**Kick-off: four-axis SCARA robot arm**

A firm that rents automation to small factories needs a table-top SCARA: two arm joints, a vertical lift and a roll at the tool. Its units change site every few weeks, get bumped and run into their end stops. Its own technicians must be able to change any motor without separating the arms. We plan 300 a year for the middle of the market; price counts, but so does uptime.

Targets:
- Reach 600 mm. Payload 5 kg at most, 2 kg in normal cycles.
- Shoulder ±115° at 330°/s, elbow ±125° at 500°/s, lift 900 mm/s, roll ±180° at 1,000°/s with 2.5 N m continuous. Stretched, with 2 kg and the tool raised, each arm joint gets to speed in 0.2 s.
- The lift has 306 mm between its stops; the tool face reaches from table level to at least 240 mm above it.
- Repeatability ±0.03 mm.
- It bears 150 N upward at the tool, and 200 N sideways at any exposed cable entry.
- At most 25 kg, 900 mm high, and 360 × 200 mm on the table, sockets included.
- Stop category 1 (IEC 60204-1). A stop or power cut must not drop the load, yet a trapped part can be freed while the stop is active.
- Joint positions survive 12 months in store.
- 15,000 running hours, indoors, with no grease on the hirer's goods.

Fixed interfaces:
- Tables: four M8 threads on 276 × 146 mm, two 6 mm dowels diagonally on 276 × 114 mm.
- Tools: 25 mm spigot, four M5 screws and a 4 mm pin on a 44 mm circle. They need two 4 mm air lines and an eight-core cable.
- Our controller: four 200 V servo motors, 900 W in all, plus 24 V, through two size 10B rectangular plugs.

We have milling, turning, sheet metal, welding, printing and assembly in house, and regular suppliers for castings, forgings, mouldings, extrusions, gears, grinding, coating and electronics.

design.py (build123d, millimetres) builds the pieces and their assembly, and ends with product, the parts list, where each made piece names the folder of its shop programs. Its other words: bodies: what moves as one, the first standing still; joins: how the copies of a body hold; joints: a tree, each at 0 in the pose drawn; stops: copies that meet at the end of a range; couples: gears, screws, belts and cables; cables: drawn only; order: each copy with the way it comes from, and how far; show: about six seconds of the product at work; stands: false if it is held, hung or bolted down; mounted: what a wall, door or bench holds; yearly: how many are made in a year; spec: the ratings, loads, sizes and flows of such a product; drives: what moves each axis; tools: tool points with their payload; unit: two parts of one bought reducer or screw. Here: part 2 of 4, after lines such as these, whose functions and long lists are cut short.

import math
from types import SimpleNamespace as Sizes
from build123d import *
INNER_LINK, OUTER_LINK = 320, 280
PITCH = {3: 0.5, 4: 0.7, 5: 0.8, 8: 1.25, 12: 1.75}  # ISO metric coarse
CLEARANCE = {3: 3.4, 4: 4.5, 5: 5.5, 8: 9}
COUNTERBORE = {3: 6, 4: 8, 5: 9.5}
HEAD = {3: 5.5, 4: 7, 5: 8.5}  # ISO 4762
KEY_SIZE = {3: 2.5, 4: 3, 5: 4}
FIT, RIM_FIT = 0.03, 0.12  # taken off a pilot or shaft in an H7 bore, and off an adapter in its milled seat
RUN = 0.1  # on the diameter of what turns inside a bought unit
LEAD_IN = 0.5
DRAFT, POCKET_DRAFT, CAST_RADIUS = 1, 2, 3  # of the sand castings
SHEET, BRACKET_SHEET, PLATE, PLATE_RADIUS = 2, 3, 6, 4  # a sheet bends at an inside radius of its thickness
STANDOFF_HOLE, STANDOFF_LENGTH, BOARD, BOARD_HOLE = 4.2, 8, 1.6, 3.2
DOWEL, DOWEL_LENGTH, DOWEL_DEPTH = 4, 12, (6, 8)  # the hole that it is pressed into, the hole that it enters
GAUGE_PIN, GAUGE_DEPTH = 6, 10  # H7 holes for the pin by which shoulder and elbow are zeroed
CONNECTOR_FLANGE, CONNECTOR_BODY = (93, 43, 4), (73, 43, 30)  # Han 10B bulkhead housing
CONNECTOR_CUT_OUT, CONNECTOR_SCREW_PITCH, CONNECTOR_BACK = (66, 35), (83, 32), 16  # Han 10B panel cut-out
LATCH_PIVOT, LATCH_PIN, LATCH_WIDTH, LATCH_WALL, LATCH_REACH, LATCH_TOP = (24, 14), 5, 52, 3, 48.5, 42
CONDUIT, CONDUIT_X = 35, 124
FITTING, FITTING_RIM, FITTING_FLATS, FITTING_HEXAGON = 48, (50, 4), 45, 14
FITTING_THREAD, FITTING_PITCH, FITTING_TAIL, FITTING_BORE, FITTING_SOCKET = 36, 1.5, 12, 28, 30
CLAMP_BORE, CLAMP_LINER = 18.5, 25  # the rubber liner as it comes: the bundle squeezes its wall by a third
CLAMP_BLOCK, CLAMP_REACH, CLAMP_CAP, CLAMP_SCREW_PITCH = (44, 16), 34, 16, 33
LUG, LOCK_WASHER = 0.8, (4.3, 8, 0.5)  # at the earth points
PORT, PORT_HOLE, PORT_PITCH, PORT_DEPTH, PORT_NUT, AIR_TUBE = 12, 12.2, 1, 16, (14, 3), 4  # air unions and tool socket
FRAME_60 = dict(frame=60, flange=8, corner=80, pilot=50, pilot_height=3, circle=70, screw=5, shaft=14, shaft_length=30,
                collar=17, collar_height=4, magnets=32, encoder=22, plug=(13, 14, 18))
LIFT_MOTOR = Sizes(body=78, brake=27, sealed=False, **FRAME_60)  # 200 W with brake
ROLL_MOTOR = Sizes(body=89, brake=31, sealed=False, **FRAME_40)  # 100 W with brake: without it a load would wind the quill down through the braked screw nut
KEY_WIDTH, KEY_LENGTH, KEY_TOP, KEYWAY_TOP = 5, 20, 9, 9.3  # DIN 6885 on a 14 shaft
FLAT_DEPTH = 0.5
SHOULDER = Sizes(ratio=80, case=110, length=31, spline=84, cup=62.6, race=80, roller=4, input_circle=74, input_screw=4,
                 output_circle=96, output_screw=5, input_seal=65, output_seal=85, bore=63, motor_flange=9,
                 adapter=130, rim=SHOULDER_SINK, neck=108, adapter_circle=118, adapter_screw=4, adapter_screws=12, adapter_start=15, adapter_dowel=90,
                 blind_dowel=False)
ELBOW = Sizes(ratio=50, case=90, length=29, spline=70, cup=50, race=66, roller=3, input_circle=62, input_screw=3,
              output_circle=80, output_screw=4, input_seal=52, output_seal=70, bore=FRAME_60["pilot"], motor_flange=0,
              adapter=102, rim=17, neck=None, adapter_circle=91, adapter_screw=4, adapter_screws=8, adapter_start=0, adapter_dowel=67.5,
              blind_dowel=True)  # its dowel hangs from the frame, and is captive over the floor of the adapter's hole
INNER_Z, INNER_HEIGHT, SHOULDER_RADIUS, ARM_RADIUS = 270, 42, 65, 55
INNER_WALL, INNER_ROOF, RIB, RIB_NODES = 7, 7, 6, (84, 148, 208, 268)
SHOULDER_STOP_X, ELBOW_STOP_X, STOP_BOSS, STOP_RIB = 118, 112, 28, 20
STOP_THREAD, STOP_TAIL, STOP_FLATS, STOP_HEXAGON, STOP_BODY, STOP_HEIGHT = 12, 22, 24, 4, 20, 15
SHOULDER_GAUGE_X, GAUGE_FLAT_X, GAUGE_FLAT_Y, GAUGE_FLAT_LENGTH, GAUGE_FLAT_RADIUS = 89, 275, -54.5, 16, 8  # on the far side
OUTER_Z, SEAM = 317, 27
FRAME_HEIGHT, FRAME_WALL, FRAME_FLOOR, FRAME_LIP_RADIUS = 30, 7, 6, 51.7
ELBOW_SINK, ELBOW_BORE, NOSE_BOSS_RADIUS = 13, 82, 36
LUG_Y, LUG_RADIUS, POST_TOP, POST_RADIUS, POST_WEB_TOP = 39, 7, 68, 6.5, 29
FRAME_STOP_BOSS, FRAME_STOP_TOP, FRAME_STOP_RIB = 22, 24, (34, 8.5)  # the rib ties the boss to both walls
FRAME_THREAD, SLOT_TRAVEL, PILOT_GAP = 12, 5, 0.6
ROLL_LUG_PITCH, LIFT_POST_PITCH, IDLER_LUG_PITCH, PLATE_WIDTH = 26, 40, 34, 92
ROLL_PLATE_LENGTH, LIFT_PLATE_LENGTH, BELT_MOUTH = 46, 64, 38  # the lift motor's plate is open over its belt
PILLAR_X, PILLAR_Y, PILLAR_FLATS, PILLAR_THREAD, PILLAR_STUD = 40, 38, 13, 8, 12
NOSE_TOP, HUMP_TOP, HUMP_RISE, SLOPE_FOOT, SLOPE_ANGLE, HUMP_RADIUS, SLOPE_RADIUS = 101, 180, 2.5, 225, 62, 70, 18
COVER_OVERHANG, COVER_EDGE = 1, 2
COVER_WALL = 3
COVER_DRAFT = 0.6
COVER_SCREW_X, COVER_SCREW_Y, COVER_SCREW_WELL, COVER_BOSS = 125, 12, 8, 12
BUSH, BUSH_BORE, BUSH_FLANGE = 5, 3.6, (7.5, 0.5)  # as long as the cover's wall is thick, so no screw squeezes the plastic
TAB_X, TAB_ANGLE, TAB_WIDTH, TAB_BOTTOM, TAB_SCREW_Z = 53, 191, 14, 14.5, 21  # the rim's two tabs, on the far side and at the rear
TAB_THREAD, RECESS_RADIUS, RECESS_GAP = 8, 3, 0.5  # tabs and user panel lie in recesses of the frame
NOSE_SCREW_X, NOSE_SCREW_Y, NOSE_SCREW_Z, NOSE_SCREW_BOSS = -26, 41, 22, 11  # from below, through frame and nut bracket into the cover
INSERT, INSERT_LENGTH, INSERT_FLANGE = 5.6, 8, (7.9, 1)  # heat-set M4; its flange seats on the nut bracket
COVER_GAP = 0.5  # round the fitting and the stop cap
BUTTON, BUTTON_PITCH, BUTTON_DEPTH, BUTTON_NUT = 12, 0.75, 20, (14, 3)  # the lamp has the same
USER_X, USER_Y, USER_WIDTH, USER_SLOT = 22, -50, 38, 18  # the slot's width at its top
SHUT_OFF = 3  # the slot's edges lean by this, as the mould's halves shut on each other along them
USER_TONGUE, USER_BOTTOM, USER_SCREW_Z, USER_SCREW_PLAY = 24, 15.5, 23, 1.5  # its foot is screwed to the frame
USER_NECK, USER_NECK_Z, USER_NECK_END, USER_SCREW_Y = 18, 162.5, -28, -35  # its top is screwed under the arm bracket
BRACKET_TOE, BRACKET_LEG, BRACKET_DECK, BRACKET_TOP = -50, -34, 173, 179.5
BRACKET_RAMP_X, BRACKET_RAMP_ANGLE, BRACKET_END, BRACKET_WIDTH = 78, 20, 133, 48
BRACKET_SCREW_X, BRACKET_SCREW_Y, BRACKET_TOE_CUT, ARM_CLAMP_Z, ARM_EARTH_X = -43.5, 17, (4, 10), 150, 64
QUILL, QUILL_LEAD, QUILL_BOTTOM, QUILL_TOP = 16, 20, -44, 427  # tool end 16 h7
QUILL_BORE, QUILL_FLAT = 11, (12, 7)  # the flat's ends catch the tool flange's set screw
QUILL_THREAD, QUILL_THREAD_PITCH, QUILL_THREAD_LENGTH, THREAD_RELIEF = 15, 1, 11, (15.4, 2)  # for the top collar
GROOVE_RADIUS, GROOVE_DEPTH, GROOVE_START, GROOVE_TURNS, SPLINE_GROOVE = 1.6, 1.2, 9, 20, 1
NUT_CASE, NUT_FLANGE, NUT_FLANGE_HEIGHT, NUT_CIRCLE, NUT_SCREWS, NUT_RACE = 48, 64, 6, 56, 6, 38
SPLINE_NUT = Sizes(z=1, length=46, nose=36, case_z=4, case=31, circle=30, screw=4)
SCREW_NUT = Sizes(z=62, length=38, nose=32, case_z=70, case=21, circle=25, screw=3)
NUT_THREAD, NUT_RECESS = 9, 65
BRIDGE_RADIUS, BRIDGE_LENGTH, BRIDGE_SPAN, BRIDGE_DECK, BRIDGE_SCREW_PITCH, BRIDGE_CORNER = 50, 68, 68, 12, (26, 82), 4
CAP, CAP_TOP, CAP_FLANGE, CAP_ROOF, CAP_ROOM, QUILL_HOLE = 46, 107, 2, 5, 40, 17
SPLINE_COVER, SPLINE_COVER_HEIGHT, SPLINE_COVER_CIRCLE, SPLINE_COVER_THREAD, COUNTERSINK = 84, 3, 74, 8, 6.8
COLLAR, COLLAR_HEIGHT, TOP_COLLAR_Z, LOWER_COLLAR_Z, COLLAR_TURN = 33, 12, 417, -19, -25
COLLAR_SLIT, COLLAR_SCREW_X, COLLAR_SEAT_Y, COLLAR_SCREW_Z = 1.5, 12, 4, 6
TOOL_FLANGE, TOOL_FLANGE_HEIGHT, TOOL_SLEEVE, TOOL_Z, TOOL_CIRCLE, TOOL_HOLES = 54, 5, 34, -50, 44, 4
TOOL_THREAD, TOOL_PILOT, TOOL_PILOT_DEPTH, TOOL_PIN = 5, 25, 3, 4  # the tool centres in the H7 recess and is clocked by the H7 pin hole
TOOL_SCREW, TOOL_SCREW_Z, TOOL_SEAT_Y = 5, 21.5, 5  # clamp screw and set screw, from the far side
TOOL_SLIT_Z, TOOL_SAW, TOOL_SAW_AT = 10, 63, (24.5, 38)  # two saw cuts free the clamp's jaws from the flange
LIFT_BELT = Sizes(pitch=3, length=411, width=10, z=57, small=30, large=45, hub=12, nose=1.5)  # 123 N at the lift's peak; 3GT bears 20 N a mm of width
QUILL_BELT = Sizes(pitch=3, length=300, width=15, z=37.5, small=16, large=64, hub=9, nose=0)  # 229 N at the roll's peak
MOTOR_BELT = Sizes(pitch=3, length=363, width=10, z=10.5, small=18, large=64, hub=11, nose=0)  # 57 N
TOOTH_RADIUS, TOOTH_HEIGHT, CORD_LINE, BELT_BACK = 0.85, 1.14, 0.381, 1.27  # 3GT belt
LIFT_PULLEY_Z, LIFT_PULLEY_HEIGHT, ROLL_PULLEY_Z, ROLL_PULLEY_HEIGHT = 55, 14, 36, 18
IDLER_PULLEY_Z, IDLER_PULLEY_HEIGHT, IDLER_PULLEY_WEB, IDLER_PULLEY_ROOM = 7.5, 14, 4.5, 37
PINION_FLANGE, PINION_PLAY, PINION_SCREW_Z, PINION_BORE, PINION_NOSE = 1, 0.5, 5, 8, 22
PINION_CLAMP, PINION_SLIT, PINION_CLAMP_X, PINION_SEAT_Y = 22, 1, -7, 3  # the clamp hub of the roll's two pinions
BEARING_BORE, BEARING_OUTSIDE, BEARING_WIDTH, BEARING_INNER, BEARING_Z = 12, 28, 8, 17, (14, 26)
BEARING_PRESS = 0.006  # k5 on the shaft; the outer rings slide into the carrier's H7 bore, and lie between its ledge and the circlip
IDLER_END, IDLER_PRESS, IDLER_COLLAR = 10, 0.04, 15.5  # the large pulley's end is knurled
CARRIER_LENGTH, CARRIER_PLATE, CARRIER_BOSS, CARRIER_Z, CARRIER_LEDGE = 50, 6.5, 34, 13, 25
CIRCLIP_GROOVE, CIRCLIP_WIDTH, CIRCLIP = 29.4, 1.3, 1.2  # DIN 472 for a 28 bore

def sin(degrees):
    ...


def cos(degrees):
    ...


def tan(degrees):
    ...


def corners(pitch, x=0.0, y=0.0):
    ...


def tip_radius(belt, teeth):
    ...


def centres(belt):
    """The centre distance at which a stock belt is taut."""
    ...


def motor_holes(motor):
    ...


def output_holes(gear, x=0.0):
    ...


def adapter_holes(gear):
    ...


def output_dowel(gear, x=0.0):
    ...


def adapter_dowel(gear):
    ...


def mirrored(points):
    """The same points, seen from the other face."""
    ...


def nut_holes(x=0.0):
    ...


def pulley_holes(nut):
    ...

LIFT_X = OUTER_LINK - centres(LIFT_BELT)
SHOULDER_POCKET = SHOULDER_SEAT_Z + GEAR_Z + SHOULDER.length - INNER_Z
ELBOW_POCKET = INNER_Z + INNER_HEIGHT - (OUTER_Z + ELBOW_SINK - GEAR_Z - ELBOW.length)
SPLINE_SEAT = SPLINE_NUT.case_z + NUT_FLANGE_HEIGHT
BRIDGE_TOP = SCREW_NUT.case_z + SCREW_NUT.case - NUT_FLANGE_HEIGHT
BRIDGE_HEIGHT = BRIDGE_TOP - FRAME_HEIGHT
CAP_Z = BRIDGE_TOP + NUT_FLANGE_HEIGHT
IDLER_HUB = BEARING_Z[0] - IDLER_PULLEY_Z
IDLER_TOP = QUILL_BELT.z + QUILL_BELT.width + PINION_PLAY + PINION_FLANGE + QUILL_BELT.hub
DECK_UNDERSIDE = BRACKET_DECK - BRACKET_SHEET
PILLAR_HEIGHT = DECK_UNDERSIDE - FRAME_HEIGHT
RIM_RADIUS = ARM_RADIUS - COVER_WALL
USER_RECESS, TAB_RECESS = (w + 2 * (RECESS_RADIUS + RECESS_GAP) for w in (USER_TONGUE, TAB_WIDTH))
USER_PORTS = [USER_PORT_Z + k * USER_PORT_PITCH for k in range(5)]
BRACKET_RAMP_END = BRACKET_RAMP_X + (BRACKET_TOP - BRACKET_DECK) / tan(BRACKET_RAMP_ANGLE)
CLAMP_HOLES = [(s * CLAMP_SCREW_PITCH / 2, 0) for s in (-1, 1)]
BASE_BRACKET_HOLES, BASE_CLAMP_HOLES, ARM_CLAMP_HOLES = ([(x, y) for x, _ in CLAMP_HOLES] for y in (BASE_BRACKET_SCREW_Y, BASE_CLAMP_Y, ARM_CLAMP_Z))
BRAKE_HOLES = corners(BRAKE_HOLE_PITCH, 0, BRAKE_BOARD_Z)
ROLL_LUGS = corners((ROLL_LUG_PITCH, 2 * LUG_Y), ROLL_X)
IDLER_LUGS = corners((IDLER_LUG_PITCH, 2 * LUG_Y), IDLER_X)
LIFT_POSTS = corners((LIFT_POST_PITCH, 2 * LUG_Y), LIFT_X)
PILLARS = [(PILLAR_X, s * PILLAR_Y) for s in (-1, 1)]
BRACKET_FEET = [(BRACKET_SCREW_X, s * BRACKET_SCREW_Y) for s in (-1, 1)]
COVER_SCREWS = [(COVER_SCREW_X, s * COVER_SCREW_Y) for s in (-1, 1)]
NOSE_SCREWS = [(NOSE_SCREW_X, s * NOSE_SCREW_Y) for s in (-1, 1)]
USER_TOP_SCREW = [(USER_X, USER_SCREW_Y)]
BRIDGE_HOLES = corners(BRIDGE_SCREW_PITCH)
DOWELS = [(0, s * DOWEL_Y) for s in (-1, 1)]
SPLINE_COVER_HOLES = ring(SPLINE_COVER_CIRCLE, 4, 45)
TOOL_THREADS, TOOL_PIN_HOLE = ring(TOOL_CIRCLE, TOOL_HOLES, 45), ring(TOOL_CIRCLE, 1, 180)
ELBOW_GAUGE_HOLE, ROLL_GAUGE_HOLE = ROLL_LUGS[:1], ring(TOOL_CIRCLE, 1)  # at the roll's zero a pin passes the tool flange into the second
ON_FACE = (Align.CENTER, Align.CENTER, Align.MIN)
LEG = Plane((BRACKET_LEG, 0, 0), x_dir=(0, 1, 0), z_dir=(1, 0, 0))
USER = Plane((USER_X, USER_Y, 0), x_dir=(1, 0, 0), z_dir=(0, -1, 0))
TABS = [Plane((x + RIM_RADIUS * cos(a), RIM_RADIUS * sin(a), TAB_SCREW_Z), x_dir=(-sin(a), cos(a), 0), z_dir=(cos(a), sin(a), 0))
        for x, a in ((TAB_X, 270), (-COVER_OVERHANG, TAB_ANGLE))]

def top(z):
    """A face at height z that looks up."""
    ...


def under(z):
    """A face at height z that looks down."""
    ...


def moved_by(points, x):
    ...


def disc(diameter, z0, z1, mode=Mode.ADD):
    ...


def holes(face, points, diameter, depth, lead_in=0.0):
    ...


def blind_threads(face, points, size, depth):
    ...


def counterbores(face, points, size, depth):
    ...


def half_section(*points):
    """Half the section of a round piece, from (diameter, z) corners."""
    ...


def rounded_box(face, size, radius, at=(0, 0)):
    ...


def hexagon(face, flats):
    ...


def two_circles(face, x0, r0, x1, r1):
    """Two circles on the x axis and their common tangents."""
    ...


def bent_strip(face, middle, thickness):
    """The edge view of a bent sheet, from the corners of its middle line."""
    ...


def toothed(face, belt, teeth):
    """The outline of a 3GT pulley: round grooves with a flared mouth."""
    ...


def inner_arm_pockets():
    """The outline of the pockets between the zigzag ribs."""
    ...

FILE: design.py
def inner_arm_rooms(stock=0.0):
    """The cored pockets, open to the underside."""
    with BuildPart() as pockets:
        extrude(inner_arm_pockets(), INNER_HEIGHT - INNER_ROOF, dir=(0, 0, 1), taper=POCKET_DRAFT)
        fillet([e for f in pockets.faces().group_by(Axis.Z)[-1] for e in f.edges()], CAST_RADIUS)
        if stock:
            extrude(inner_arm_pockets(), stock, dir=(0, 0, -1))
    return pockets.part


def inner_arm_skin(stock=0.0):
    """The arm's outside; stock lies on both flat faces."""
    lean = stock * tan(DRAFT)
    with BuildPart() as arm:
        extrude(two_circles(top(-stock), 0, SHOULDER_RADIUS + lean, INNER_LINK, ARM_RADIUS + lean), INNER_HEIGHT + 2 * stock, taper=DRAFT)
        # the bevel runs parallel to the centre line, so it fades out toward the elbow
        flare = ARM_RADIUS + INNER_HEIGHT + stock
        extrude(two_circles(top(-stock), 0, flare, 2 * INNER_LINK, flare), INNER_HEIGHT + 3 * stock + 1, taper=45, mode=Mode.INTERSECT)
    return arm.part


def make_inner_arm():
    with BuildPart() as arm:
        add(inner_arm_skin())
        add(inner_arm_rooms(), mode=Mode.SUBTRACT)
        holes(under(0), [(0, 0)], SHOULDER.case, SHOULDER_POCKET, LEAD_IN)
        holes(top(INNER_HEIGHT), [(INNER_LINK, 0)], ELBOW.case, ELBOW_POCKET, LEAD_IN)
        counterbores(top(INNER_HEIGHT), output_holes(SHOULDER), SHOULDER.output_screw, INNER_HEIGHT - SHOULDER_POCKET)
        counterbores(under(0), output_holes(ELBOW, INNER_LINK), ELBOW.output_screw, INNER_HEIGHT - ELBOW_POCKET)
        # dowels of both reducers, stop, gauge pin and gauge flat
        holes(under(SHOULDER_POCKET), mirrored(output_dowel(SHOULDER)), DOWEL, DOWEL_DEPTH[0])
        holes(top(INNER_HEIGHT - ELBOW_POCKET), mirrored(output_dowel(ELBOW, INNER_LINK)), DOWEL, DOWEL_DEPTH[0])
        blind_threads(under(0), [(SHOULDER_STOP_X, 0)], STOP_THREAD, STOP_TAIL + 3)
        holes(under(0), [(SHOULDER_GAUGE_X, 0)], GAUGE_PIN, GAUGE_DEPTH)
        with BuildSketch(top(INNER_HEIGHT)), Locations((GAUGE_FLAT_X, GAUGE_FLAT_Y - GAUGE_FLAT_RADIUS)):
            SlotCenterToCenter(GAUGE_FLAT_LENGTH, 2 * GAUGE_FLAT_RADIUS)
        extrude(amount=-GAUGE_DEPTH, mode=Mode.SUBTRACT)
    return arm.part


def stud_end(d, length):
    """From a stud's tip to its hexagon, with the thread's relief."""
    pitch = PITCH[d]
    core = round(d - 1.45 * pitch, 1)
    return [(d - 1.6 * pitch, -length), (d, 0.8 * pitch - length), (d, -2 * pitch), (core, -2 * pitch), (core, 0)]


def stop_body():
    """From the end that enters the sleeve to the hexagon."""
    return [(STOP_BODY - 2, STOP_HEIGHT), (STOP_BODY, STOP_HEIGHT - 1), (STOP_BODY, STOP_HEXAGON)]


def make_stop_stud():  # it bears on its hexagon, so a blow pulls on the thread and doesn't bend it
    with BuildPart() as stud:
        extrude(hexagon(top(0), STOP_FLATS), STOP_HEXAGON)
        revolve(half_section((0, STOP_HEIGHT), *stop_body(), (0, STOP_HEXAGON)), Axis.Z)
        revolve(half_section((0, -STOP_TAIL), *stud_end(STOP_THREAD, STOP_TAIL), (0, 0)), Axis.Z)
    return stud.part


# ================================================================ outer arm frame and cover
def frame_pocket(z):
    """The outline of the frame's trough at its rim, round the lugs."""
    wall = ARM_RADIUS - FRAME_WALL
    with BuildSketch(top(z)) as trough:
        with Locations((PILLAR_X + LUG_RADIUS + 1, 0)):
            Rectangle(OUTER_LINK - NOSE_BOSS_RADIUS - PILLAR_X - LUG_RADIUS - 1, 2 * wall, align=(Align.MIN, Align.CENTER))
        with Locations((ARM_RADIUS / 2, 0)):
            Rectangle(ARM_RADIUS + 2, 2 * wall, mode=Mode.SUBTRACT)
        for x, y in ROLL_LUGS + IDLER_LUGS:
            with Locations((x, y + math.copysign(LUG_RADIUS, y))):
                SlotCenterToCenter(2 * LUG_RADIUS, 2 * LUG_RADIUS, rotation=90, mode=Mode.SUBTRACT)
        fillet([v for v in trough.vertices() if abs(v.Y) > wall - 0.1 or v.X < ARM_RADIUS + 1.1], CAST_RADIUS + 1.5)
    return trough.sketch


def cast_boss(radius, height):
    """A drafted boss with a fillet on the frame's floor."""
    foot, skirt = radius + (height - FRAME_FLOOR) * tan(DRAFT), CAST_RADIUS + 0.5
    with BuildPart() as boss:
        with BuildSketch(Plane.XZ) as section:
            Polygon((0, FRAME_FLOOR / 2), (foot + skirt, FRAME_FLOOR / 2), (foot + skirt, FRAME_FLOOR), (foot, FRAME_FLOOR),
                    (radius, height), (0, height), align=None)
            fillet(section.vertices().sort_by_distance((foot, FRAME_FLOOR, 0))[0], CAST_RADIUS - 0.5)
        revolve(axis=Axis.Z)
    return boss.part


def frame_blank(stock=0.0):
    """The frame as cast, without its bores; stock lies on the underside, the rim and the posts."""
    radius = ARM_RADIUS + (SEAM / 2 + stock) * tan(DRAFT)
    with BuildPart() as trough:
        extrude(frame_pocket(FRAME_HEIGHT), FRAME_HEIGHT - FRAME_FLOOR, dir=(0, 0, -1), taper=POCKET_DRAFT)
        fillet(trough.faces().sort_by(Axis.Z)[0].edges(), CAST_RADIUS)
        if stock:
            extrude(frame_pocket(FRAME_HEIGHT), stock, dir=(0, 0, 1), taper=-POCKET_DRAFT)
    with BuildPart() as frame:
        extrude(two_circles(top(-stock), 0, radius, OUTER_LINK, radius), FRAME_HEIGHT + 2 * stock, taper=DRAFT)
        add(trough.part, mode=Mode.SUBTRACT)
        # posts of the lift motor, each tied to the wall
        for x, y in LIFT_POSTS:
            on_rib = FRAME_STOP_RIB[1] - FRAME_FLOOR if x < LIFT_X else 0
            with Locations((x, y, on_rib)):
                add(cast_boss(POST_RADIUS - stock * tan(DRAFT), POST_TOP + stock - on_rib))
            extrude(rounded_box(top(FRAME_FLOOR / 2), (POST_RADIUS + 4, FRAME_WALL + 5), 1, (x, y + math.copysign(FRAME_WALL, y))),
                    POST_WEB_TOP - FRAME_FLOOR / 2, taper=POCKET_DRAFT)
        # the stop's boss on its rib
        with BuildSketch(Plane.XZ), Locations((ELBOW_STOP_X, FRAME_STOP_RIB[1])):
            Trapezoid(FRAME_STOP_RIB[0] + 2 * FRAME_FLOOR / tan(30), FRAME_FLOOR, 30, align=(Align.CENTER, Align.MAX))
        extrude(amount=ARM_RADIUS - FRAME_WALL / 2, both=True)
        with Locations((ELBOW_STOP_X, 0, FRAME_STOP_RIB[1] - FRAME_FLOOR)):
            add(cast_boss(FRAME_STOP_BOSS / 2, FRAME_STOP_TOP - FRAME_STOP_RIB[1] + FRAME_FLOOR))
    return frame.part


def rear_recess_arc():
    """The middle line of the recess for the cover's rear tab."""
    radius = RIM_RADIUS + RECESS_RADIUS
    half = math.degrees((TAB_RECESS / 2 - RECESS_RADIUS) / RIM_RADIUS)
    return [(radius * cos(TAB_ANGLE + a) - COVER_OVERHANG, radius * sin(TAB_ANGLE + a)) for a in (-half, 0, half)]


def make_arm_frame():
    with BuildPart() as frame:
        add(frame_blank())
        # rebate for the cover
        with BuildSketch(top(SEAM)):
            add(two_circles(Plane.XY, 0, ARM_RADIUS + 1, OUTER_LINK, ARM_RADIUS + 1))
            add(two_circles(Plane.XY, 0, FRAME_LIP_RADIUS, OUTER_LINK, FRAME_LIP_RADIUS), mode=Mode.SUBTRACT)
        extrude(amount=FRAME_HEIGHT - SEAM, mode=Mode.SUBTRACT)
        # recesses and threads for the cover's tabs and the user panel
        with BuildSketch(top(TAB_BOTTOM - RECESS_GAP)):
            with BuildLine(mode=Mode.PRIVATE):
                arc = ThreePointArc(*rear_recess_arc())
            SlotArc(arc, 2 * RECESS_RADIUS)
            with Locations((TAB_X, -RIM_RADIUS)):
                RectangleRounded(TAB_RECESS, FRAME_WALL, RECESS_RADIUS, align=(Align.CENTER, Align.MAX))
        extrude(amount=FRAME_HEIGHT, mode=Mode.SUBTRACT)
        with BuildSketch(top(USER_BOTTOM - RECESS_GAP)), Locations((USER_X, USER_Y + BRACKET_SHEET)):
            RectangleRounded(USER_RECESS, 2 * FRAME_WALL, RECESS_RADIUS, align=(Align.CENTER, Align.MAX))
        extrude(amount=FRAME_HEIGHT, mode=Mode.SUBTRACT)
        for face in TABS:
            blind_threads(face, [(0, 0)], 3, TAB_THREAD)
        blind_threads(USER.offset(-BRACKET_SHEET), [(0, USER_SCREW_Z)], 4, TAB_THREAD)
        # from below: elbow adapter, spline nut, the cover's nose screws, stop and gauge pin
        holes(under(0), [(0, 0)], ELBOW.adapter, ELBOW_SINK, LEAD_IN)
        holes(under(0), [(0, 0)], ELBOW_BORE, FRAME_HEIGHT)
        blind_threads(under(ELBOW_SINK), adapter_holes(ELBOW), ELBOW.adapter_screw, FRAME_THREAD - 1)
        holes(under(ELBOW_SINK), adapter_dowel(ELBOW), DOWEL, DOWEL_DEPTH[0])
        holes(under(0), [(OUTER_LINK, 0)], NUT_RECESS, SPLINE_SEAT)
        holes(under(SPLINE_SEAT), [(OUTER_LINK, 0)], NUT_CASE, FRAME_HEIGHT, LEAD_IN)
        blind_threads(under(SPLINE_SEAT), nut_holes(OUTER_LINK), 4, FRAME_THREAD + 1)
        blind_threads(under(0), moved_by(SPLINE_COVER_HOLES, OUTER_LINK), 3, SPLINE_COVER_THREAD)
        holes(under(0), moved_by(NOSE_SCREWS, OUTER_LINK), COUNTERBORE[4], NOSE_SCREW_Z)
        holes(under(0), moved_by(NOSE_SCREWS, OUTER_LINK), CLEARANCE[4], FRAME_HEIGHT)
        holes(under(0), [(ELBOW_STOP_X, 0)], STOP_THREAD, FRAME_STOP_TOP)
        holes(under(0), mirrored(ELBOW_GAUGE_HOLE), GAUGE_PIN, GAUGE_DEPTH)
        # from above: motor plates, idler, nut bracket and cable bracket
        blind_threads(top(FRAME_HEIGHT), ROLL_LUGS + IDLER_LUGS + BRACKET_FEET, 4, FRAME_THREAD)
        blind_threads(top(POST_TOP), LIFT_POSTS, 4, FRAME_THREAD)
        blind_threads(top(FRAME_HEIGHT), moved_by(BRIDGE_HOLES, OUTER_LINK), 5, FRAME_THREAD + 1)
        blind_threads(top(FRAME_HEIGHT), PILLARS, PILLAR_THREAD, PILLAR_STUD + 2)
        holes(top(FRAME_HEIGHT), moved_by(DOWELS, OUTER_LINK), DOWEL, DOWEL_DEPTH[0])
    return frame.part


def cover_body(inset=0.0):
    """The cover's skin, or with inset the room inside it."""
    rear, front = -2 * ARM_RADIUS, OUTER_LINK + 2 * ARM_RADIUS
    nose, hump = NOSE_TOP - inset, HUMP_TOP - inset / cos(HUMP_RISE)
    foot = SLOPE_FOOT - inset * tan(SLOPE_ANGLE / 2)
    brow = (nose + foot * tan(SLOPE_ANGLE) - hump) / (tan(SLOPE_ANGLE) + tan(HUMP_RISE))
    radius = ARM_RADIUS - inset
    with BuildPart() as body:
        extrude(two_circles(top(SEAM), -COVER_OVERHANG, radius, OUTER_LINK, radius), HUMP_TOP, taper=COVER_DRAFT)
        with BuildSketch(Plane.XZ) as side:
            Polygon((rear, 0), (front, 0), (front, nose), (foot, nose), (brow, hump + brow * tan(HUMP_RISE)),
                    (rear, hump + rear * tan(HUMP_RISE)), align=None)
            fillet([v for v in side.vertices() if abs(v.X - brow) < 0.1], HUMP_RADIUS - inset)
            fillet([v for v in side.vertices() if abs(v.X - foot) < 0.1], SLOPE_RADIUS + inset)
        extrude(amount=2 * ARM_RADIUS, both=True, mode=Mode.INTERSECT)
        roof = [f for f in body.faces() if f.normal_at().Z > 0.3]
        sides = [e for f in body.faces() if abs(f.normal_at().Z) < 0.1 for e in f.edges()]
        fillet([e for f in roof for e in f.edges() if any(e.is_same(s) for s in sides)], max(COVER_EDGE - inset, COVER_WALL / 3))
    return body.part


def cover_room():
    """The room inside the cover, round the bosses of its roof screws and of its nose's inserts."""
    boss_z, nose_screws = BRIDGE_TOP + INSERT_FLANGE[1], moved_by(NOSE_SCREWS, OUTER_LINK)
    depth = NOSE_TOP - COVER_WALL - boss_z
    with BuildPart() as room:
        add(cover_body(COVER_WALL))
        with Locations(top(BRACKET_TOP)), Locations(*COVER_SCREWS):
            Cone(COVER_BOSS / 2, COVER_BOSS / 2 + 0.2, 2 * COVER_WALL, align=ON_FACE, mode=Mode.SUBTRACT)
        with Locations(top(boss_z)), Locations(*nose_screws):
            Cone(NOSE_SCREW_BOSS / 2, NOSE_SCREW_BOSS / 2 + (NOSE_TOP - boss_z) * tan(DRAFT), NOSE_TOP - boss_z, align=ON_FACE, mode=Mode.SUBTRACT)
        nose, roof = room.faces().filter_by(GeomType.PLANE).sort_by(Axis.Z).filter_by(lambda face: face.inner_wires())
        fillet([e for wire in roof.inner_wires() for e in wire.edges()], COVER_WALL / 2)
        fillet([e for wire in nose.inner_wires() for e in wire.edges()], COVER_WALL / 3)
        with Locations(top(boss_z)), Locations(*nose_screws):
            Cone(INSERT / 2, INSERT / 2 - depth * tan(COVER_DRAFT), depth, align=ON_FACE)
    return room.part


def cover_openings():
    """Holes for the fitting and the stop cap, and the wells of the two screws."""
    with BuildPart() as openings:
        for x, z, d in ((0, HUMP_TOP, FITTING_RIM[0]), (OUTER_LINK, NOSE_TOP, CAP)):
            with Locations((x, 0, z - 2 * COVER_WALL)):
                Cone(d / 2 + COVER_GAP, d / 2 + COVER_GAP + 4 * COVER_WALL * tan(DRAFT), 4 * COVER_WALL, align=ON_FACE)
        with Locations(top(BRACKET_TOP)), Locations(*COVER_SCREWS):
            Cylinder(BUSH / 2, COVER_WALL, align=ON_FACE)
            with Locations((0, 0, COVER_WALL)):
                Cone(COVER_SCREW_WELL / 2, COVER_SCREW_WELL / 2 + 2 * COVER_WALL * tan(DRAFT), 2 * COVER_WALL, align=ON_FACE)
    return openings.part


def cover_slot(reach=FRAME_WALL):
    """The slot in the far wall, open at the rim."""
    upright = Plane(USER.origin, x_dir=(0, 0, 1), z_dir=USER.z_dir)
    flare = (USER_PORTS[-1] - USER_BOTTOM) * sin(SHUT_OFF)
    with BuildPart() as slot:
        extrude(two_circles(upright, USER_BOTTOM, USER_SLOT / 2 + flare, USER_PORTS[-1], USER_SLOT / 2), reach)
    return slot.part


def cover_tabs():
    """Two tabs that carry the wall on below the rim."""
    length = SEAM - TAB_BOTTOM
    with BuildPart() as outlines:
        for face in TABS:
            with BuildSketch(face) as outline, Locations((0, SEAM - TAB_SCREW_Z)):
                Trapezoid(TAB_WIDTH, length, 90 - POCKET_DRAFT, rotation=180, align=(Align.CENTER, Align.MIN))
                fillet(outline.vertices().group_by(Axis.Y)[0], RECESS_RADIUS)
            extrude(amount=2 * COVER_WALL, both=True)
    with BuildPart() as tabs:
        for radius, taper, mode in ((ARM_RADIUS, COVER_DRAFT, Mode.ADD), (RIM_RADIUS, -COVER_DRAFT, Mode.SUBTRACT)):
            extrude(two_circles(under(SEAM), -COVER_OVERHANG, radius, OUTER_LINK, radius), length + 1, taper=taper, mode=mode)
        add(outlines.part, mode=Mode.INTERSECT)
    return tabs.part


def make_cover():
    with BuildPart() as cover:
        add(cover_body())
        add(cover_room(), mode=Mode.SUBTRACT)
        add(cover_openings(), mode=Mode.SUBTRACT)
        add(cover_slot(), mode=Mode.SUBTRACT)
        add(cover_tabs())
        for face in TABS:
            holes(face.offset(COVER_WALL), [(0, 0)], BUSH, 2 * COVER_WALL)
    return cover.part


def user_panel_line():
    """The middle line of the user panel, as (y, z)."""
    y, z = USER_Y + BRACKET_SHEET / 2, DECK_UNDERSIDE - BRACKET_SHEET / 2
    return [(y, USER_BOTTOM), (y, z), (USER_NECK_END, z)]


def user_panel_outline(end):
    """The user panel seen from outside, as (x, z), with its neck running on to the height end."""
    shoulder = FRAME_HEIGHT + RECESS_GAP
    edge = [(USER_TONGUE / 2, USER_BOTTOM), (USER_TONGUE / 2, shoulder), (USER_WIDTH / 2, shoulder), (USER_WIDTH / 2, USER_NECK_Z),
            (USER_NECK / 2, USER_NECK_Z), (USER_NECK / 2, end)]
    with BuildSketch() as outline:
        Polygon(*edge, *[(-x, z) for x, z in edge[::-1]], align=None)
        fillet([v for v in outline.vertices() if v.Y < end], BRACKET_SHEET / 2)
        with Locations(*[(0, z) for z in USER_PORTS]):
            Circle(PORT_HOLE / 2, mode=Mode.SUBTRACT)
        with Locations((0, USER_SCREW_Z)):
            SlotCenterToCenter(USER_SCREW_PLAY, CLEARANCE[4], rotation=90, mode=Mode.SUBTRACT)
    return outline.sketch


def make_user_panel():
    with BuildPart() as panel:
        extrude(bent_strip(Plane.YZ.offset(USER_X), user_panel_line(), BRACKET_SHEET), USER_WIDTH, both=True)
        with BuildSketch(USER):
            add(user_panel_outline(BRACKET_DECK))
        extrude(amount=ARM_RADIUS, both=True, mode=Mode.INTERSECT)
        holes(top(DECK_UNDERSIDE), USER_TOP_SCREW, 4, BRACKET_SHEET)
    return panel.part


def arm_bracket_line():
    """The middle line of the arm's cable bracket, as (x, z)."""
    half = BRACKET_SHEET / 2
    foot, leg, deck, high = FRAME_HEIGHT + half, BRACKET_LEG - half, BRACKET_DECK - half, BRACKET_TOP - half
    return [(BRACKET_TOE, foot), (leg, foot), (leg, deck), (BRACKET_RAMP_X, deck), (BRACKET_RAMP_END, high), (BRACKET_END, high)]


def arm_bracket_edge():
    """One long edge of the bracket in plan: cut toe, a seat for the fitting, an ear over the pillar."""
    half, ear = BRACKET_WIDTH / 2, PILLAR_Y + 7
    return [(BRACKET_TOE, half - BRACKET_TOE_CUT[1]), (BRACKET_TOE + BRACKET_TOE_CUT[0], half), (-FITTING_RIM[0] / 2, half), (-FITTING / 4, PILLAR_Y),
            (PILLAR_X - 7, ear), (PILLAR_X + 7, ear), (PILLAR_X + 16, half), (BRACKET_END, half)]


def make_arm_bracket():
    with BuildPart() as bracket:
        extrude(bent_strip(Plane.XZ, arm_bracket_line(), BRACKET_SHEET), ARM_RADIUS, both=True)
        with BuildSketch():
            Polygon(*[(x, -y) for x, y in arm_bracket_edge()], *arm_bracket_edge()[::-1], align=None)
        extrude(amount=2 * HUMP_TOP, mode=Mode.INTERSECT)
        holes(under(FRAME_HEIGHT), BRACKET_FEET, CLEARANCE[4], BRACKET_SHEET)
        holes(top(BRACKET_DECK), PILLARS + USER_TOP_SCREW, CLEARANCE[4], BRACKET_SHEET)
        holes(top(BRACKET_DECK), [(0, 0)], FITTING_THREAD + 0.5, BRACKET_SHEET)
        holes(top(BRACKET_TOP), COVER_SCREWS, 3, BRACKET_SHEET)
        holes(LEG, ARM_CLAMP_HOLES, CLEARANCE[4], BRACKET_SHEET)
        holes(LEG, BRAKE_HOLES, STANDOFF_HOLE, BRACKET_SHEET)
        holes(top(BRACKET_DECK), [(ARM_EARTH_X, 0)], 4, BRACKET_SHEET)
    return bracket.part


def make_pillar():
    with BuildPart() as pillar:
        extrude(hexagon(top(0), PILLAR_FLATS), PILLAR_HEIGHT)
        revolve(half_section((0, -PILLAR_STUD), *stud_end(PILLAR_THREAD, PILLAR_STUD), (0, 0)), Axis.Z)
        blind_threads(top(PILLAR_HEIGHT), [(0, 0)], 4, FRAME_THREAD)
    return pillar.part


# ================================================================ belt drives
def motor_plate(motor, length, screw_pitch, mouth=0.0):
    with BuildPart() as plate:
        extrude(rounded_box(top(0), (length, PLATE_WIDTH), PLATE_RADIUS), PLATE)
        holes(top(PLATE), [(0, 0)], motor.pilot + PILOT_GAP, PLATE)
        if mouth:
            Box(length, mouth, PLATE, align=(Align.MIN, Align.CENTER, Align.MIN), mode=Mode.SUBTRACT)
        holes(top(PLATE), motor_holes(motor), motor.screw, PLATE)
        with BuildSketch(), Locations(*corners((screw_pitch, 2 * LUG_Y))):
            SlotCenterToCenter(SLOT_TRAVEL, CLEARANCE[4])
        extrude(amount=PLATE, mode=Mode.SUBTRACT)
    return plate.part


def make_lift_motor_plate():
    return motor_plate(LIFT_MOTOR, LIFT_PLATE_LENGTH, LIFT_POST_PITCH, BELT_MOUTH)


def make_roll_motor_plate():
    return motor_plate(ROLL_MOTOR, ROLL_PLATE_LENGTH, ROLL_LUG_PITCH)


def nut_pulley(belt, nut, height, web):
    """A pulley that is piloted on a quill nut's nose; z = 0 is the face with the screw heads."""
    with BuildPart() as pulley:
        extrude(toothed(top(0), belt, belt.large), height)
        holes(top(height), [(0, 0)], nut.nose, height - web, LEAD_IN)
        holes(top(height), [(0, 0)], QUILL_HOLE, height)
        counterbores(under(0), pulley_holes(nut), nut.screw, web)
    return pulley.part


LIFT_PULLEY_WEB = SCREW_NUT.z - LIFT_PULLEY_Z
ROLL_PULLEY_WEB = ROLL_PULLEY_Z + ROLL_PULLEY_HEIGHT - SPLINE_NUT.z - SPLINE_NUT.length


def make_lift_pulley():
    return nut_pulley(LIFT_BELT, SCREW_NUT, LIFT_PULLEY_HEIGHT, LIFT_PULLEY_WEB)


def make_roll_pulley():
    return nut_pulley(QUILL_BELT, SPLINE_NUT, ROLL_PULLEY_HEIGHT, ROLL_PULLEY_WEB)


def radial(z, radius):
    """A face on the +x side of a round piece."""
    return Plane((radius, 0, z), x_dir=(0, 1, 0), z_dir=(1, 0, 0))

def make_idler_pulley():  # its hub stops on the lower bearing's inner ring
    with BuildPart() as pulley:
        extrude(toothed(top(0), MOTOR_BELT, MOTOR_BELT.large), IDLER_PULLEY_HEIGHT)
        disc(IDLER_PULLEY_ROOM, IDLER_PULLEY_WEB, IDLER_PULLEY_HEIGHT, Mode.SUBTRACT)
        disc(IDLER_COLLAR, IDLER_PULLEY_WEB, IDLER_HUB)
        holes(top(IDLER_HUB), [(0, 0)], IDLER_END, IDLER_HUB, LEAD_IN)
    return pulley.part


def pinion_rim(belt):
    return 2 * round(tip_radius(belt, belt.small) + 3)


def pinion_hub(belt):
    return max(pinion_rim(belt) - 2, PINION_CLAMP)


def pinion_screw_z(belt):
    return belt.width + PINION_PLAY + PINION_FLANGE + PINION_SCREW_Z


def pinion_seat(belt):
    return Plane((PINION_CLAMP_X, PINION_SEAT_Y, pinion_screw_z(belt)), x_dir=(1, 0, 0), z_dir=(0, 1, 0))


def make_pinion(belt, bore):
    """A flanged stock pulley with a set screw, and a keyway or a clamp hub; z = 0 is the belt's edge away from the hub."""
    start, end, hub = -PINION_PLAY, belt.width + PINION_PLAY, pinion_hub(belt)
    root = end + PINION_FLANGE
    with BuildPart() as pinion:
        extrude(toothed(top(start), belt, belt.small), end - start)
        disc(pinion_rim(belt), start - PINION_FLANGE, start)
        disc(pinion_rim(belt), end, root)
        disc(hub, root, root + belt.hub)
        if belt.nose:
            disc(PINION_NOSE, start - PINION_FLANGE - belt.nose, start - PINION_FLANGE)
        disc(bore, -10, 3 * end, Mode.SUBTRACT)
        holes(radial(pinion_screw_z(belt), hub / 2), [(0, 0)], 4, hub / 2)
        if bore == FRAME_60["shaft"]:
            with Locations((0, 0, -10)):
                Box(KEYWAY_TOP, KEY_WIDTH, 4 * end, align=(Align.MIN, Align.CENTER, Align.MIN), mode=Mode.SUBTRACT)
        else:
            with Locations((0, 0, root)):
                Box(hub, 2 * hub, PINION_SLIT, align=(Align.MAX, Align.CENTER, Align.MIN), mode=Mode.SUBTRACT)
                Box(hub, PINION_SLIT, belt.hub, align=(Align.MAX, Align.CENTER, Align.MIN), mode=Mode.SUBTRACT)
            holes(pinion_seat(belt).offset(hub), [(0, 0)], COUNTERBORE[3], hub)
            holes(pinion_seat(belt), [(0, 0)], CLEARANCE[3], PINION_SEAT_Y)
            holes(pinion_seat(belt), [(0, 0)], 3, hub)
    return pinion.part


def make_belt(belt):  # teeth drawn on the free spans only
    small, large, span = tip_radius(belt, belt.small), tip_radius(belt, belt.large), centres(belt)
    lean = math.degrees(math.asin((large - small) / span))
    steps = [belt.pitch * k for k in range(3, int(span * cos(lean) / belt.pitch) - 3)]
    with BuildPart() as band:
        with BuildSketch():
            add(two_circles(Plane.XY, 0, small + BELT_BACK, span, large + BELT_BACK))
            add(two_circles(Plane.XY, 0, small, span, large), mode=Mode.SUBTRACT)
            with Locations(*[Rot(0, 0, side * lean) * Pos(s, side * (small + TOOTH_RADIUS - TOOTH_HEIGHT)) for side in (-1, 1) for s in steps]):
                Circle(TOOTH_RADIUS)
        extrude(amount=belt.width)
    return band.part


def idler_outside():
    """From the large pulley's end to the pinion's; z = 0 is the lower end."""
    knurl, seat, slim = IDLER_END + IDLER_PRESS, BEARING_BORE + BEARING_PRESS, PINION_BORE - FIT
    low, high = IDLER_HUB + BEARING_WIDTH, BEARING_Z[1] - IDLER_PULLEY_Z
    shoulder, end = QUILL_BELT.z - PINION_PLAY - PINION_FLANGE - IDLER_PULLEY_Z, IDLER_TOP - IDLER_PULLEY_Z
    return [(knurl - 0.6, 0), (knurl, 1), (knurl, IDLER_HUB), (seat - 0.4, IDLER_HUB), (seat, IDLER_HUB + 0.5),
            (seat, low), (IDLER_COLLAR, low), (IDLER_COLLAR, high), (seat, high), (seat, high + BEARING_WIDTH),
            (BEARING_BORE - 1, shoulder), (slim, shoulder), (slim, end - 0.5), (slim - 1, end)]


def make_idler_shaft():
    end = IDLER_TOP - IDLER_PULLEY_Z
    with BuildPart() as shaft:
        revolve(half_section((0, 0), *idler_outside(), (0, end)), Axis.Z)
        with Locations((PINION_BORE / 2 - FLAT_DEPTH, 0, end)):
            Box(PINION_BORE, PINION_BORE, QUILL_BELT.hub, align=(Align.MIN, Align.CENTER, Align.MAX), mode=Mode.SUBTRACT)
    return shaft.part


def make_idler_carrier():  # z = 0 is the face on the frame
    ledge, groove = BEARING_Z[0] - FRAME_HEIGHT, BEARING_Z[1] + BEARING_WIDTH - FRAME_HEIGHT
    with BuildPart() as carrier:
        extrude(rounded_box(top(0), (CARRIER_LENGTH, PLATE_WIDTH), PLATE_RADIUS), CARRIER_PLATE)
        disc(CARRIER_BOSS, CARRIER_Z - FRAME_HEIGHT, 0)
        holes(top(CARRIER_PLATE), [(0, 0)], BEARING_OUTSIDE, CARRIER_PLATE - ledge, LEAD_IN)
        holes(top(ledge), [(0, 0)], CARRIER_LEDGE, CARRIER_PLATE)
        disc(CIRCLIP_GROOVE, groove, groove + CIRCLIP_WIDTH, Mode.SUBTRACT)
        with BuildSketch(), Locations(*corners((IDLER_LUG_PITCH, 2 * LUG_Y))):
            SlotCenterToCenter(SLOT_TRAVEL, CLEARANCE[4])
        extrude(amount=CARRIER_PLATE, mode=Mode.SUBTRACT)
    return carrier.part


def make_ring(bore, outside, height):
    """A washer or a bearing's ring."""
    with BuildPart() as plain:
        disc(outside, 0, height)
        disc(bore, 0, height, Mode.SUBTRACT)
    return plain.part


def make_circlip():
    with BuildPart() as clip:
        disc(CIRCLIP_GROOVE, 0, CIRCLIP)
        disc(CARRIER_LEDGE, 0, CIRCLIP, Mode.SUBTRACT)
        Box(CIRCLIP_GROOVE, 5, CIRCLIP, align=(Align.MIN, Align.CENTER, Align.MIN), mode=Mode.SUBTRACT)
    return clip.part


# ================================================================ quill
def make_quill():
    """Hollow ball screw spline shaft: a right-hand ball track and two straight ones; z = 0 is its tool end."""
    length, track = QUILL_TOP - QUILL_BOTTOM, QUILL / 2 + GROOVE_RADIUS - GROOVE_DEPTH
    with BuildPart() as turn:
        with BuildLine() as helix:
            Helix(QUILL_LEAD, QUILL_LEAD, track)
        with BuildSketch(Plane.XZ), Locations((track, 0)):
            Circle(GROOVE_RADIUS)
        sweep(path=helix.line, is_frenet=True)
    with BuildPart() as shaft:
        disc(QUILL - FIT, 0, length - QUILL_THREAD_LENGTH)
        disc(QUILL_THREAD, 0, length)
        chamfer([shaft.edges().filter_by(GeomType.CIRCLE).sort_by(Axis.Z)[k] for k in (0, -1)], LEAD_IN)
        disc(QUILL_BORE, 0, length, Mode.SUBTRACT)
        for k in range(GROOVE_TURNS):
            add(Pos(0, 0, GROOVE_START - QUILL_BOTTOM + k * QUILL_LEAD) * Rot(0, 0, 90) * turn.part, mode=Mode.SUBTRACT)
        holes(top(length), [(s * QUILL / 2, 0) for s in (-1, 1)], 2 * SPLINE_GROOVE, length)
        with Locations((0, FLAT_DEPTH - QUILL / 2, QUILL_FLAT[0])):
            Box(QUILL, QUILL, QUILL_FLAT[1], align=(Align.CENTER, Align.MAX, Align.MIN), mode=Mode.SUBTRACT)
    return shaft.part


def nut_race(nut, play=0.0):
    low, high = nut.case_z - nut.z + 5 - play, nut.case_z - nut.z + nut.case - 5 + play
    d = NUT_RACE + 2 * play
    return [(d, low), (d + 4, low + 2), (d + 4, high - 2), (d, high)]


def make_spline_nut():
    nut, end = SPLINE_NUT, SPLINE_NUT.case_z - SPLINE_NUT.z + SPLINE_NUT.case
    with BuildPart() as body:
        revolve(half_section((QUILL, 0), (NUT_RACE, 0), *nut_race(nut), (NUT_RACE, end), (nut.nose - FIT, end),
                             (nut.nose - FIT, nut.length), (QUILL, nut.length)), Axis.Z)
        with Locations(*[(s * (QUILL + RUN) / 2, 0) for s in (-1, 1)]):
            Cylinder(SPLINE_GROOVE, nut.length, align=ON_FACE)
        holes(top(nut.length), pulley_holes(nut), nut.screw, NUT_THREAD)
    return body.part


def make_screw_nut():
    nut, start = SCREW_NUT, SCREW_NUT.case_z - SCREW_NUT.z
    with BuildPart() as body:
        revolve(half_section((QUILL + RUN, 0), (nut.nose - FIT, 0), (nut.nose - FIT, start), (NUT_RACE, start), *nut_race(nut),
                             (NUT_RACE, nut.length), (QUILL + RUN, nut.length)), Axis.Z)
        holes(under(0), pulley_holes(nut), nut.screw, NUT_THREAD)
    return body.part


def make_nut_bearing(nut, flange_on_top):
    """The flanged outer ring of a nut's support bearing, in the nut's coordinates."""
    low, high = nut.case_z - nut.z, nut.case_z - nut.z + nut.case
    flange = high if flange_on_top else low + NUT_FLANGE_HEIGHT
    with BuildPart() as case:
        disc(NUT_FLANGE, flange - NUT_FLANGE_HEIGHT, flange)
        disc(NUT_CASE - FIT, low, high)
        revolve(half_section((0, low), (NUT_RACE + RUN, low), *nut_race(nut, RUN / 2), (NUT_RACE + RUN, high), (0, high)),
                Axis.Z, mode=Mode.SUBTRACT)
        holes(top(flange), nut_holes(), CLEARANCE[4], NUT_FLANGE_HEIGHT)
    return case.part


def make_nut_bracket():
    with BuildPart() as bridge:
        with BuildSketch():
            Circle(BRIDGE_RADIUS)
            Rectangle(BRIDGE_RADIUS, 2 * BRIDGE_RADIUS, align=(Align.MAX, Align.CENTER))
            RectangleRounded(BRIDGE_LENGTH, 2 * BRIDGE_RADIUS, BRIDGE_CORNER, mode=Mode.INTERSECT)
        extrude(amount=BRIDGE_HEIGHT)
        Box(BRIDGE_LENGTH, BRIDGE_SPAN, BRIDGE_HEIGHT - BRIDGE_DECK, align=ON_FACE, mode=Mode.SUBTRACT)
        holes(top(BRIDGE_HEIGHT), [(0, 0)], NUT_CASE, BRIDGE_DECK, LEAD_IN)
        holes(top(BRIDGE_HEIGHT), nut_holes(), 4, BRIDGE_DECK)
        holes(under(0), BRIDGE_HOLES + NOSE_SCREWS, CLEARANCE[5], BRIDGE_HEIGHT)
        holes(under(0), DOWELS, DOWEL, DOWEL_DEPTH[1])
    return bridge.part


def cap_outside():
    height = CAP_TOP - CAP_Z
    return [(CAP - 2 * LEAD_IN, height), (CAP, height - LEAD_IN), (CAP, CAP_FLANGE), (NUT_FLANGE, CAP_FLANGE), (NUT_FLANGE, 0)]


def cap_inside():
    height = CAP_TOP - CAP_Z
    return [(CAP_ROOM + 2 * LEAD_IN, 0), (CAP_ROOM, LEAD_IN), (CAP_ROOM, height - CAP_ROOF), (QUILL_HOLE, height - CAP_ROOF), (QUILL_HOLE, height)]


def make_stop_cap():
    with BuildPart() as cap:
        revolve(half_section(*cap_outside(), *cap_inside()), Axis.Z)
        holes(top(CAP_FLANGE), nut_holes(), CLEARANCE[4], CAP_FLANGE)
    return cap.part


def make_spline_cover():
    with BuildPart() as cover:
        disc(SPLINE_COVER, 0, SPLINE_COVER_HEIGHT)
        disc(QUILL_HOLE, 0, SPLINE_COVER_HEIGHT, Mode.SUBTRACT)
        with Locations(top(SPLINE_COVER_HEIGHT)), Locations(*SPLINE_COVER_HOLES):
            CounterSinkHole(CLEARANCE[3] / 2, COUNTERSINK / 2, counter_sink_angle=90)
        holes(top(SPLINE_COVER_HEIGHT), ROLL_GAUGE_HOLE, TOOL_PIN, SPLINE_COVER_HEIGHT)
    return cover.part


def collar_outside():
    return [(COLLAR - 2 * LEAD_IN, 0), (COLLAR, LEAD_IN), (COLLAR, COLLAR_HEIGHT - LEAD_IN), (COLLAR - 2 * LEAD_IN, COLLAR_HEIGHT)]


def collar_inside(closed):
    """The top collar is screwed onto the shaft up to its lid, which leaves the air hole open; its clamp screw locks the thread."""
    if not closed:
        return [(QUILL + 2 * LEAD_IN, 0), (QUILL, LEAD_IN), (QUILL, COLLAR_HEIGHT)]
    end, (relief, width) = QUILL_TOP - TOP_COLLAR_Z, THREAD_RELIEF
    return [(QUILL_THREAD + 2 * LEAD_IN, 0), (QUILL_THREAD, LEAD_IN), (QUILL_THREAD, end - width), (relief, end - width), (relief, end),
            (QUILL_BORE, end), (QUILL_BORE, COLLAR_HEIGHT)]


def collar_seat(y, z=COLLAR_SCREW_Z):
    return Plane((COLLAR_SCREW_X, y, z), x_dir=(1, 0, 0), z_dir=(0, 1, 0))


def clamp_screw_hole(size, y, z):
    """Counterbore and clearance hole in one jaw, thread in the other."""
    holes(collar_seat(y + COLLAR, z), [(0, 0)], COUNTERBORE[size], COLLAR)
    holes(collar_seat(y, z), [(0, 0)], CLEARANCE[size], y)
    holes(collar_seat(0, z), [(0, 0)], size, COLLAR)


def collar(closed):
    with BuildPart() as clamp:
        revolve(half_section(*collar_outside(), *collar_inside(closed)[::-1]), Axis.Z)
        Box(COLLAR, COLLAR_SLIT, COLLAR_HEIGHT, align=(Align.MIN, Align.CENTER, Align.MIN), mode=Mode.SUBTRACT)
        clamp_screw_hole(4, COLLAR_SEAT_Y, COLLAR_SCREW_Z)
    return clamp.part


def make_top_collar():
    return collar(closed=True)


def make_lower_collar():
    return collar(closed=False)


def tool_flange_outside():
    height = LOWER_COLLAR_Z - TOOL_Z
    return [(TOOL_SLEEVE - 2, height), (TOOL_SLEEVE, height - 1), (TOOL_SLEEVE, TOOL_FLANGE_HEIGHT),
            (TOOL_FLANGE - 2 * LEAD_IN, TOOL_FLANGE_HEIGHT), (TOOL_FLANGE, TOOL_FLANGE_HEIGHT - LEAD_IN), (TOOL_FLANGE, 0)]


def tool_flange_inside():
    height, floor = LOWER_COLLAR_Z - TOOL_Z, QUILL_BOTTOM - TOOL_Z
    return [(QUILL + 2 * LEAD_IN, height), (QUILL, height - LEAD_IN), (QUILL, floor), (QUILL_BORE, floor)]


def tool_pilot():
    return [(TOOL_PILOT + 2 * LEAD_IN, 0), (TOOL_PILOT, LEAD_IN), (TOOL_PILOT, TOOL_PILOT_DEPTH), (QUILL_BORE, TOOL_PILOT_DEPTH)]


def make_tool_flange():
    with BuildPart() as flange:
        revolve(half_section(*tool_flange_outside(), *tool_pilot(), *tool_flange_inside()[::-1]), Axis.Z)
        holes(top(TOOL_FLANGE_HEIGHT), TOOL_THREADS, TOOL_THREAD, TOOL_FLANGE_HEIGHT)
        holes(top(TOOL_FLANGE_HEIGHT), TOOL_PIN_HOLE, TOOL_PIN, TOOL_FLANGE_HEIGHT)
        # clamp, and the set screw that clocks the flange on the quill's flat
        with Locations((0, 0, TOOL_SLIT_Z)):
            Box(TOOL_SLEEVE, 2 * TOOL_SLEEVE, COLLAR_SLIT, align=(Align.MIN, Align.CENTER, Align.MIN), mode=Mode.SUBTRACT)
        with Locations(Plane.XZ), Locations(TOOL_SAW_AT):
            Cylinder(TOOL_SAW / 2, COLLAR_SLIT, mode=Mode.SUBTRACT)
        clamp_screw_hole(TOOL_SCREW, TOOL_SEAT_Y, TOOL_SCREW_Z)
        holes(collar_seat(TOOL_SLEEVE / 2, TOOL_SCREW_Z), [(-COLLAR_SCREW_X, 0)], TOOL_SCREW, TOOL_SLEEVE / 2)
    return flange.part


# ================================================================ bought electrical parts
def make_connector():
    """Han 10B bulkhead housing with its insert; z = 0 is the panel."""
    height = CONNECTOR_BODY[2]
    with BuildPart() as housing:
        extrude(rounded_box(top(0), CONNECTOR_FLANGE, 4), CONNECTOR_FLANGE[2])
        extrude(rounded_box(top(0), CONNECTOR_BODY, 4), height)
        extrude(rounded_box(top(0), [v - 1 for v in CONNECTOR_CUT_OUT], 2), -CONNECTOR_BACK)
        extrude(rounded_box(top(height), CONNECTOR_CUT_OUT, 2), -14, mode=Mode.SUBTRACT)
        with Locations(top(height - 14)), GridLocations(8, 5, 7, 6):
            Cylinder(0.8, 10, align=ON_FACE)
        with BuildSketch(Plane.XZ), Locations(*[(s * LATCH_PIVOT[0], LATCH_PIVOT[1]) for s in (-1, 1)]):
            Circle(LATCH_PIN / 2)
        extrude(amount=LATCH_WIDTH / 2 + 1, both=True)
        holes(top(CONNECTOR_FLANGE[2]), corners(CONNECTOR_SCREW_PITCH), CLEARANCE[4], CONNECTOR_FLANGE[2])
    return housing.part


def make_connector_latch():
    """One of a housing's two locking levers: two claws and the grip between them."""
    (x, z), out, high = LATCH_PIVOT, LATCH_REACH, LATCH_TOP
    with BuildPart() as latch:
        with BuildSketch(Plane.XZ) as claw:
            Polygon((x - 7, z - 5), (x + 8, z - 5), (out, high - 14), (out, high), (x - 9, high + 1), (x - 9, high - 6),
                    (x + 10, high - 8), (x + 8, z + 12), (x - 7, z + 5), align=None)
            fillet(claw.vertices(), 2.5)
            with Locations(LATCH_PIVOT):
                Circle((LATCH_PIN + RUN) / 2, mode=Mode.SUBTRACT)
        extrude(amount=LATCH_WIDTH / 2, both=True)
        Box(2 * (out - LATCH_WALL), LATCH_WIDTH - 2 * LATCH_WALL, 2 * high, align=ON_FACE, mode=Mode.SUBTRACT)
        with BuildSketch(Plane.YZ.offset(out)), Locations((0, high)):
            Trapezoid(LATCH_WIDTH - 16, 10, 45)
        extrude(amount=-LATCH_WALL)
    return latch.part


def make_fitting(length, sunk=0.0):
    """Sunk is the length that lies under the cover."""
    with BuildPart() as fitting:
        disc(FITTING, 0, length)
        disc(FITTING_RIM[0], length - FITTING_RIM[1], length)
        chamfer(fitting.edges().sort_by(Axis.Z)[-1], LEAD_IN)
        with BuildSketch(top(sunk)):
            Circle(FITTING)
            RegularPolygon(FITTING_FLATS / 2, 6, major_radius=False, mode=Mode.SUBTRACT)
        extrude(amount=FITTING_HEXAGON, mode=Mode.SUBTRACT)
        disc(FITTING_THREAD, -FITTING_TAIL, 0)
        disc(CONDUIT + 0.5, length - FITTING_SOCKET, length, Mode.SUBTRACT)
        disc(FITTING_BORE, -FITTING_TAIL, length, Mode.SUBTRACT)
    return fitting.part


def clamp_half(z0, z1, hole):
    """Saddle or cap of a harness clamp; z = 0 is its foot, and the cables run along y."""
    with BuildPart() as half:
        extrude(rounded_box(top(z0), CLAMP_BLOCK, 2), z1 - z0)
        with Locations((0, 0, CLAMP_REACH)):
            Cylinder(CLAMP_LINER / 2, CLAMP_BLOCK[1], rotation=(90, 0, 0), mode=Mode.SUBTRACT)
        holes(top(z1), CLAMP_HOLES, hole, z1 - z0)
    return half.part


def make_cable_clamp():
    return clamp_half(0, CLAMP_REACH, CLEARANCE[4])


def make_clamp_cap():
    return clamp_half(CLAMP_REACH, CLAMP_REACH + CLAMP_CAP, 4)


def make_clamp_liner():  # it is slit, to go round the harness; drawn whole
    with BuildPart() as liner, Locations((0, 0, CLAMP_REACH)):
        Cylinder(CLAMP_LINER / 2, CLAMP_BLOCK[1], rotation=(90, 0, 0))
        Cylinder(CLAMP_BORE / 2, CLAMP_BLOCK[1], rotation=(90, 0, 0), mode=Mode.SUBTRACT)
    return liner.part


def port(front, bore, depth):
    """An air union or the tool socket; z = 0 is the panel's face, and front is the outline above the hexagon."""
    with BuildPart() as body:
        revolve(half_section((0, -PORT_DEPTH), (PORT - 2, -PORT_DEPTH), (PORT - 2, -10), (PORT, -10), (PORT, 0), *front, (0, front[-1][1])), Axis.Z)
        extrude(hexagon(top(0), PORT_NUT[0]), PORT_NUT[1])
        holes(top(front[-1][1]), [(0, 0)], bore, depth)
    return body.part


def make_air_union():
    return port([(PORT, 7), (AIR_TUBE + 2, 7), (AIR_TUBE + 2, 8), (PORT - 2, 8), (PORT - 2, 9)], AIR_TUBE, 2 * PORT_DEPTH)


def make_tool_socket():
    return port([(PORT + 2, 0), (PORT + 2, 12)], PORT - 1, 7)


def make_panel_part():
    """The brake button or the run lamp; z = 0 is the panel's face."""
    with BuildPart() as part:
        revolve(half_section((0, -BUTTON_DEPTH), (BUTTON - 2, -BUTTON_DEPTH), (BUTTON - 2, -10), (BUTTON, -10), (BUTTON, 0), (BUTTON + 3, 0),
                             (BUTTON + 2, 1.5), (BUTTON - 3, 1.5), (BUTTON - 3, 2.5), (0, 2.5)), Axis.Z)
    return part.part


def make_earth_lug():
    with BuildPart() as lug:
        disc(8, 0, LUG)
        Box(10, 4, LUG, align=(Align.MIN, Align.CENTER, Align.MIN))
        with Locations((12, 0, 2.5)):
            Cylinder(2.5, 8, rotation=(0, 90, 0))
        disc(4.3, 0, 1, Mode.SUBTRACT)
    return lug.part


# ================================================================ fasteners
def make_cap_screw(size, length):
    with BuildPart() as screw:
        revolve(half_section((0, -length), (0.77 * size, -length), (size, 0.12 * size - length), (size, 0), (HEAD[size], 0),
                             (HEAD[size], 0.9 * size), (0.9 * HEAD[size], size), (0, size)), Axis.Z)
        extrude(hexagon(top(size), KEY_SIZE[size]), -0.55 * size, mode=Mode.SUBTRACT)
    return screw.part


def make_washer_screw(size, length):
    """A cap screw with a captive washer; z = 0 is the washer's underside."""
    with BuildPart() as screw:
        disc(2 * size + 1, 0, size / 5)
        with Locations((0, 0, size / 5)):
            add(make_cap_screw(size, length))
    return screw.part


def make_button_screw(size, length):
    head, height = 1.9 * size, 0.55 * size
    with BuildPart() as screw:
        revolve(half_section((0, -length), (0.77 * size, -length), (size, 0.12 * size - length), (size, 0), (head, 0),
                             (head, 0.15 * height), (0.8 * head, 0.6 * height), (0.85 * size, height), (0, height)), Axis.Z)
        extrude(hexagon(top(height), KEY_SIZE[size] - 0.5), -0.6 * height, mode=Mode.SUBTRACT)
    return screw.part


def make_countersunk_screw(size, length):
    head = 2.24 * size
    with BuildPart() as screw:
        revolve(half_section((0, -length), (size, -length), (size, (size - head) / 2), (head, 0), (0, 0)), Axis.Z)
        extrude(hexagon(top(0), KEY_SIZE[size] - 0.5), -0.4 * size, mode=Mode.SUBTRACT)
    return screw.part
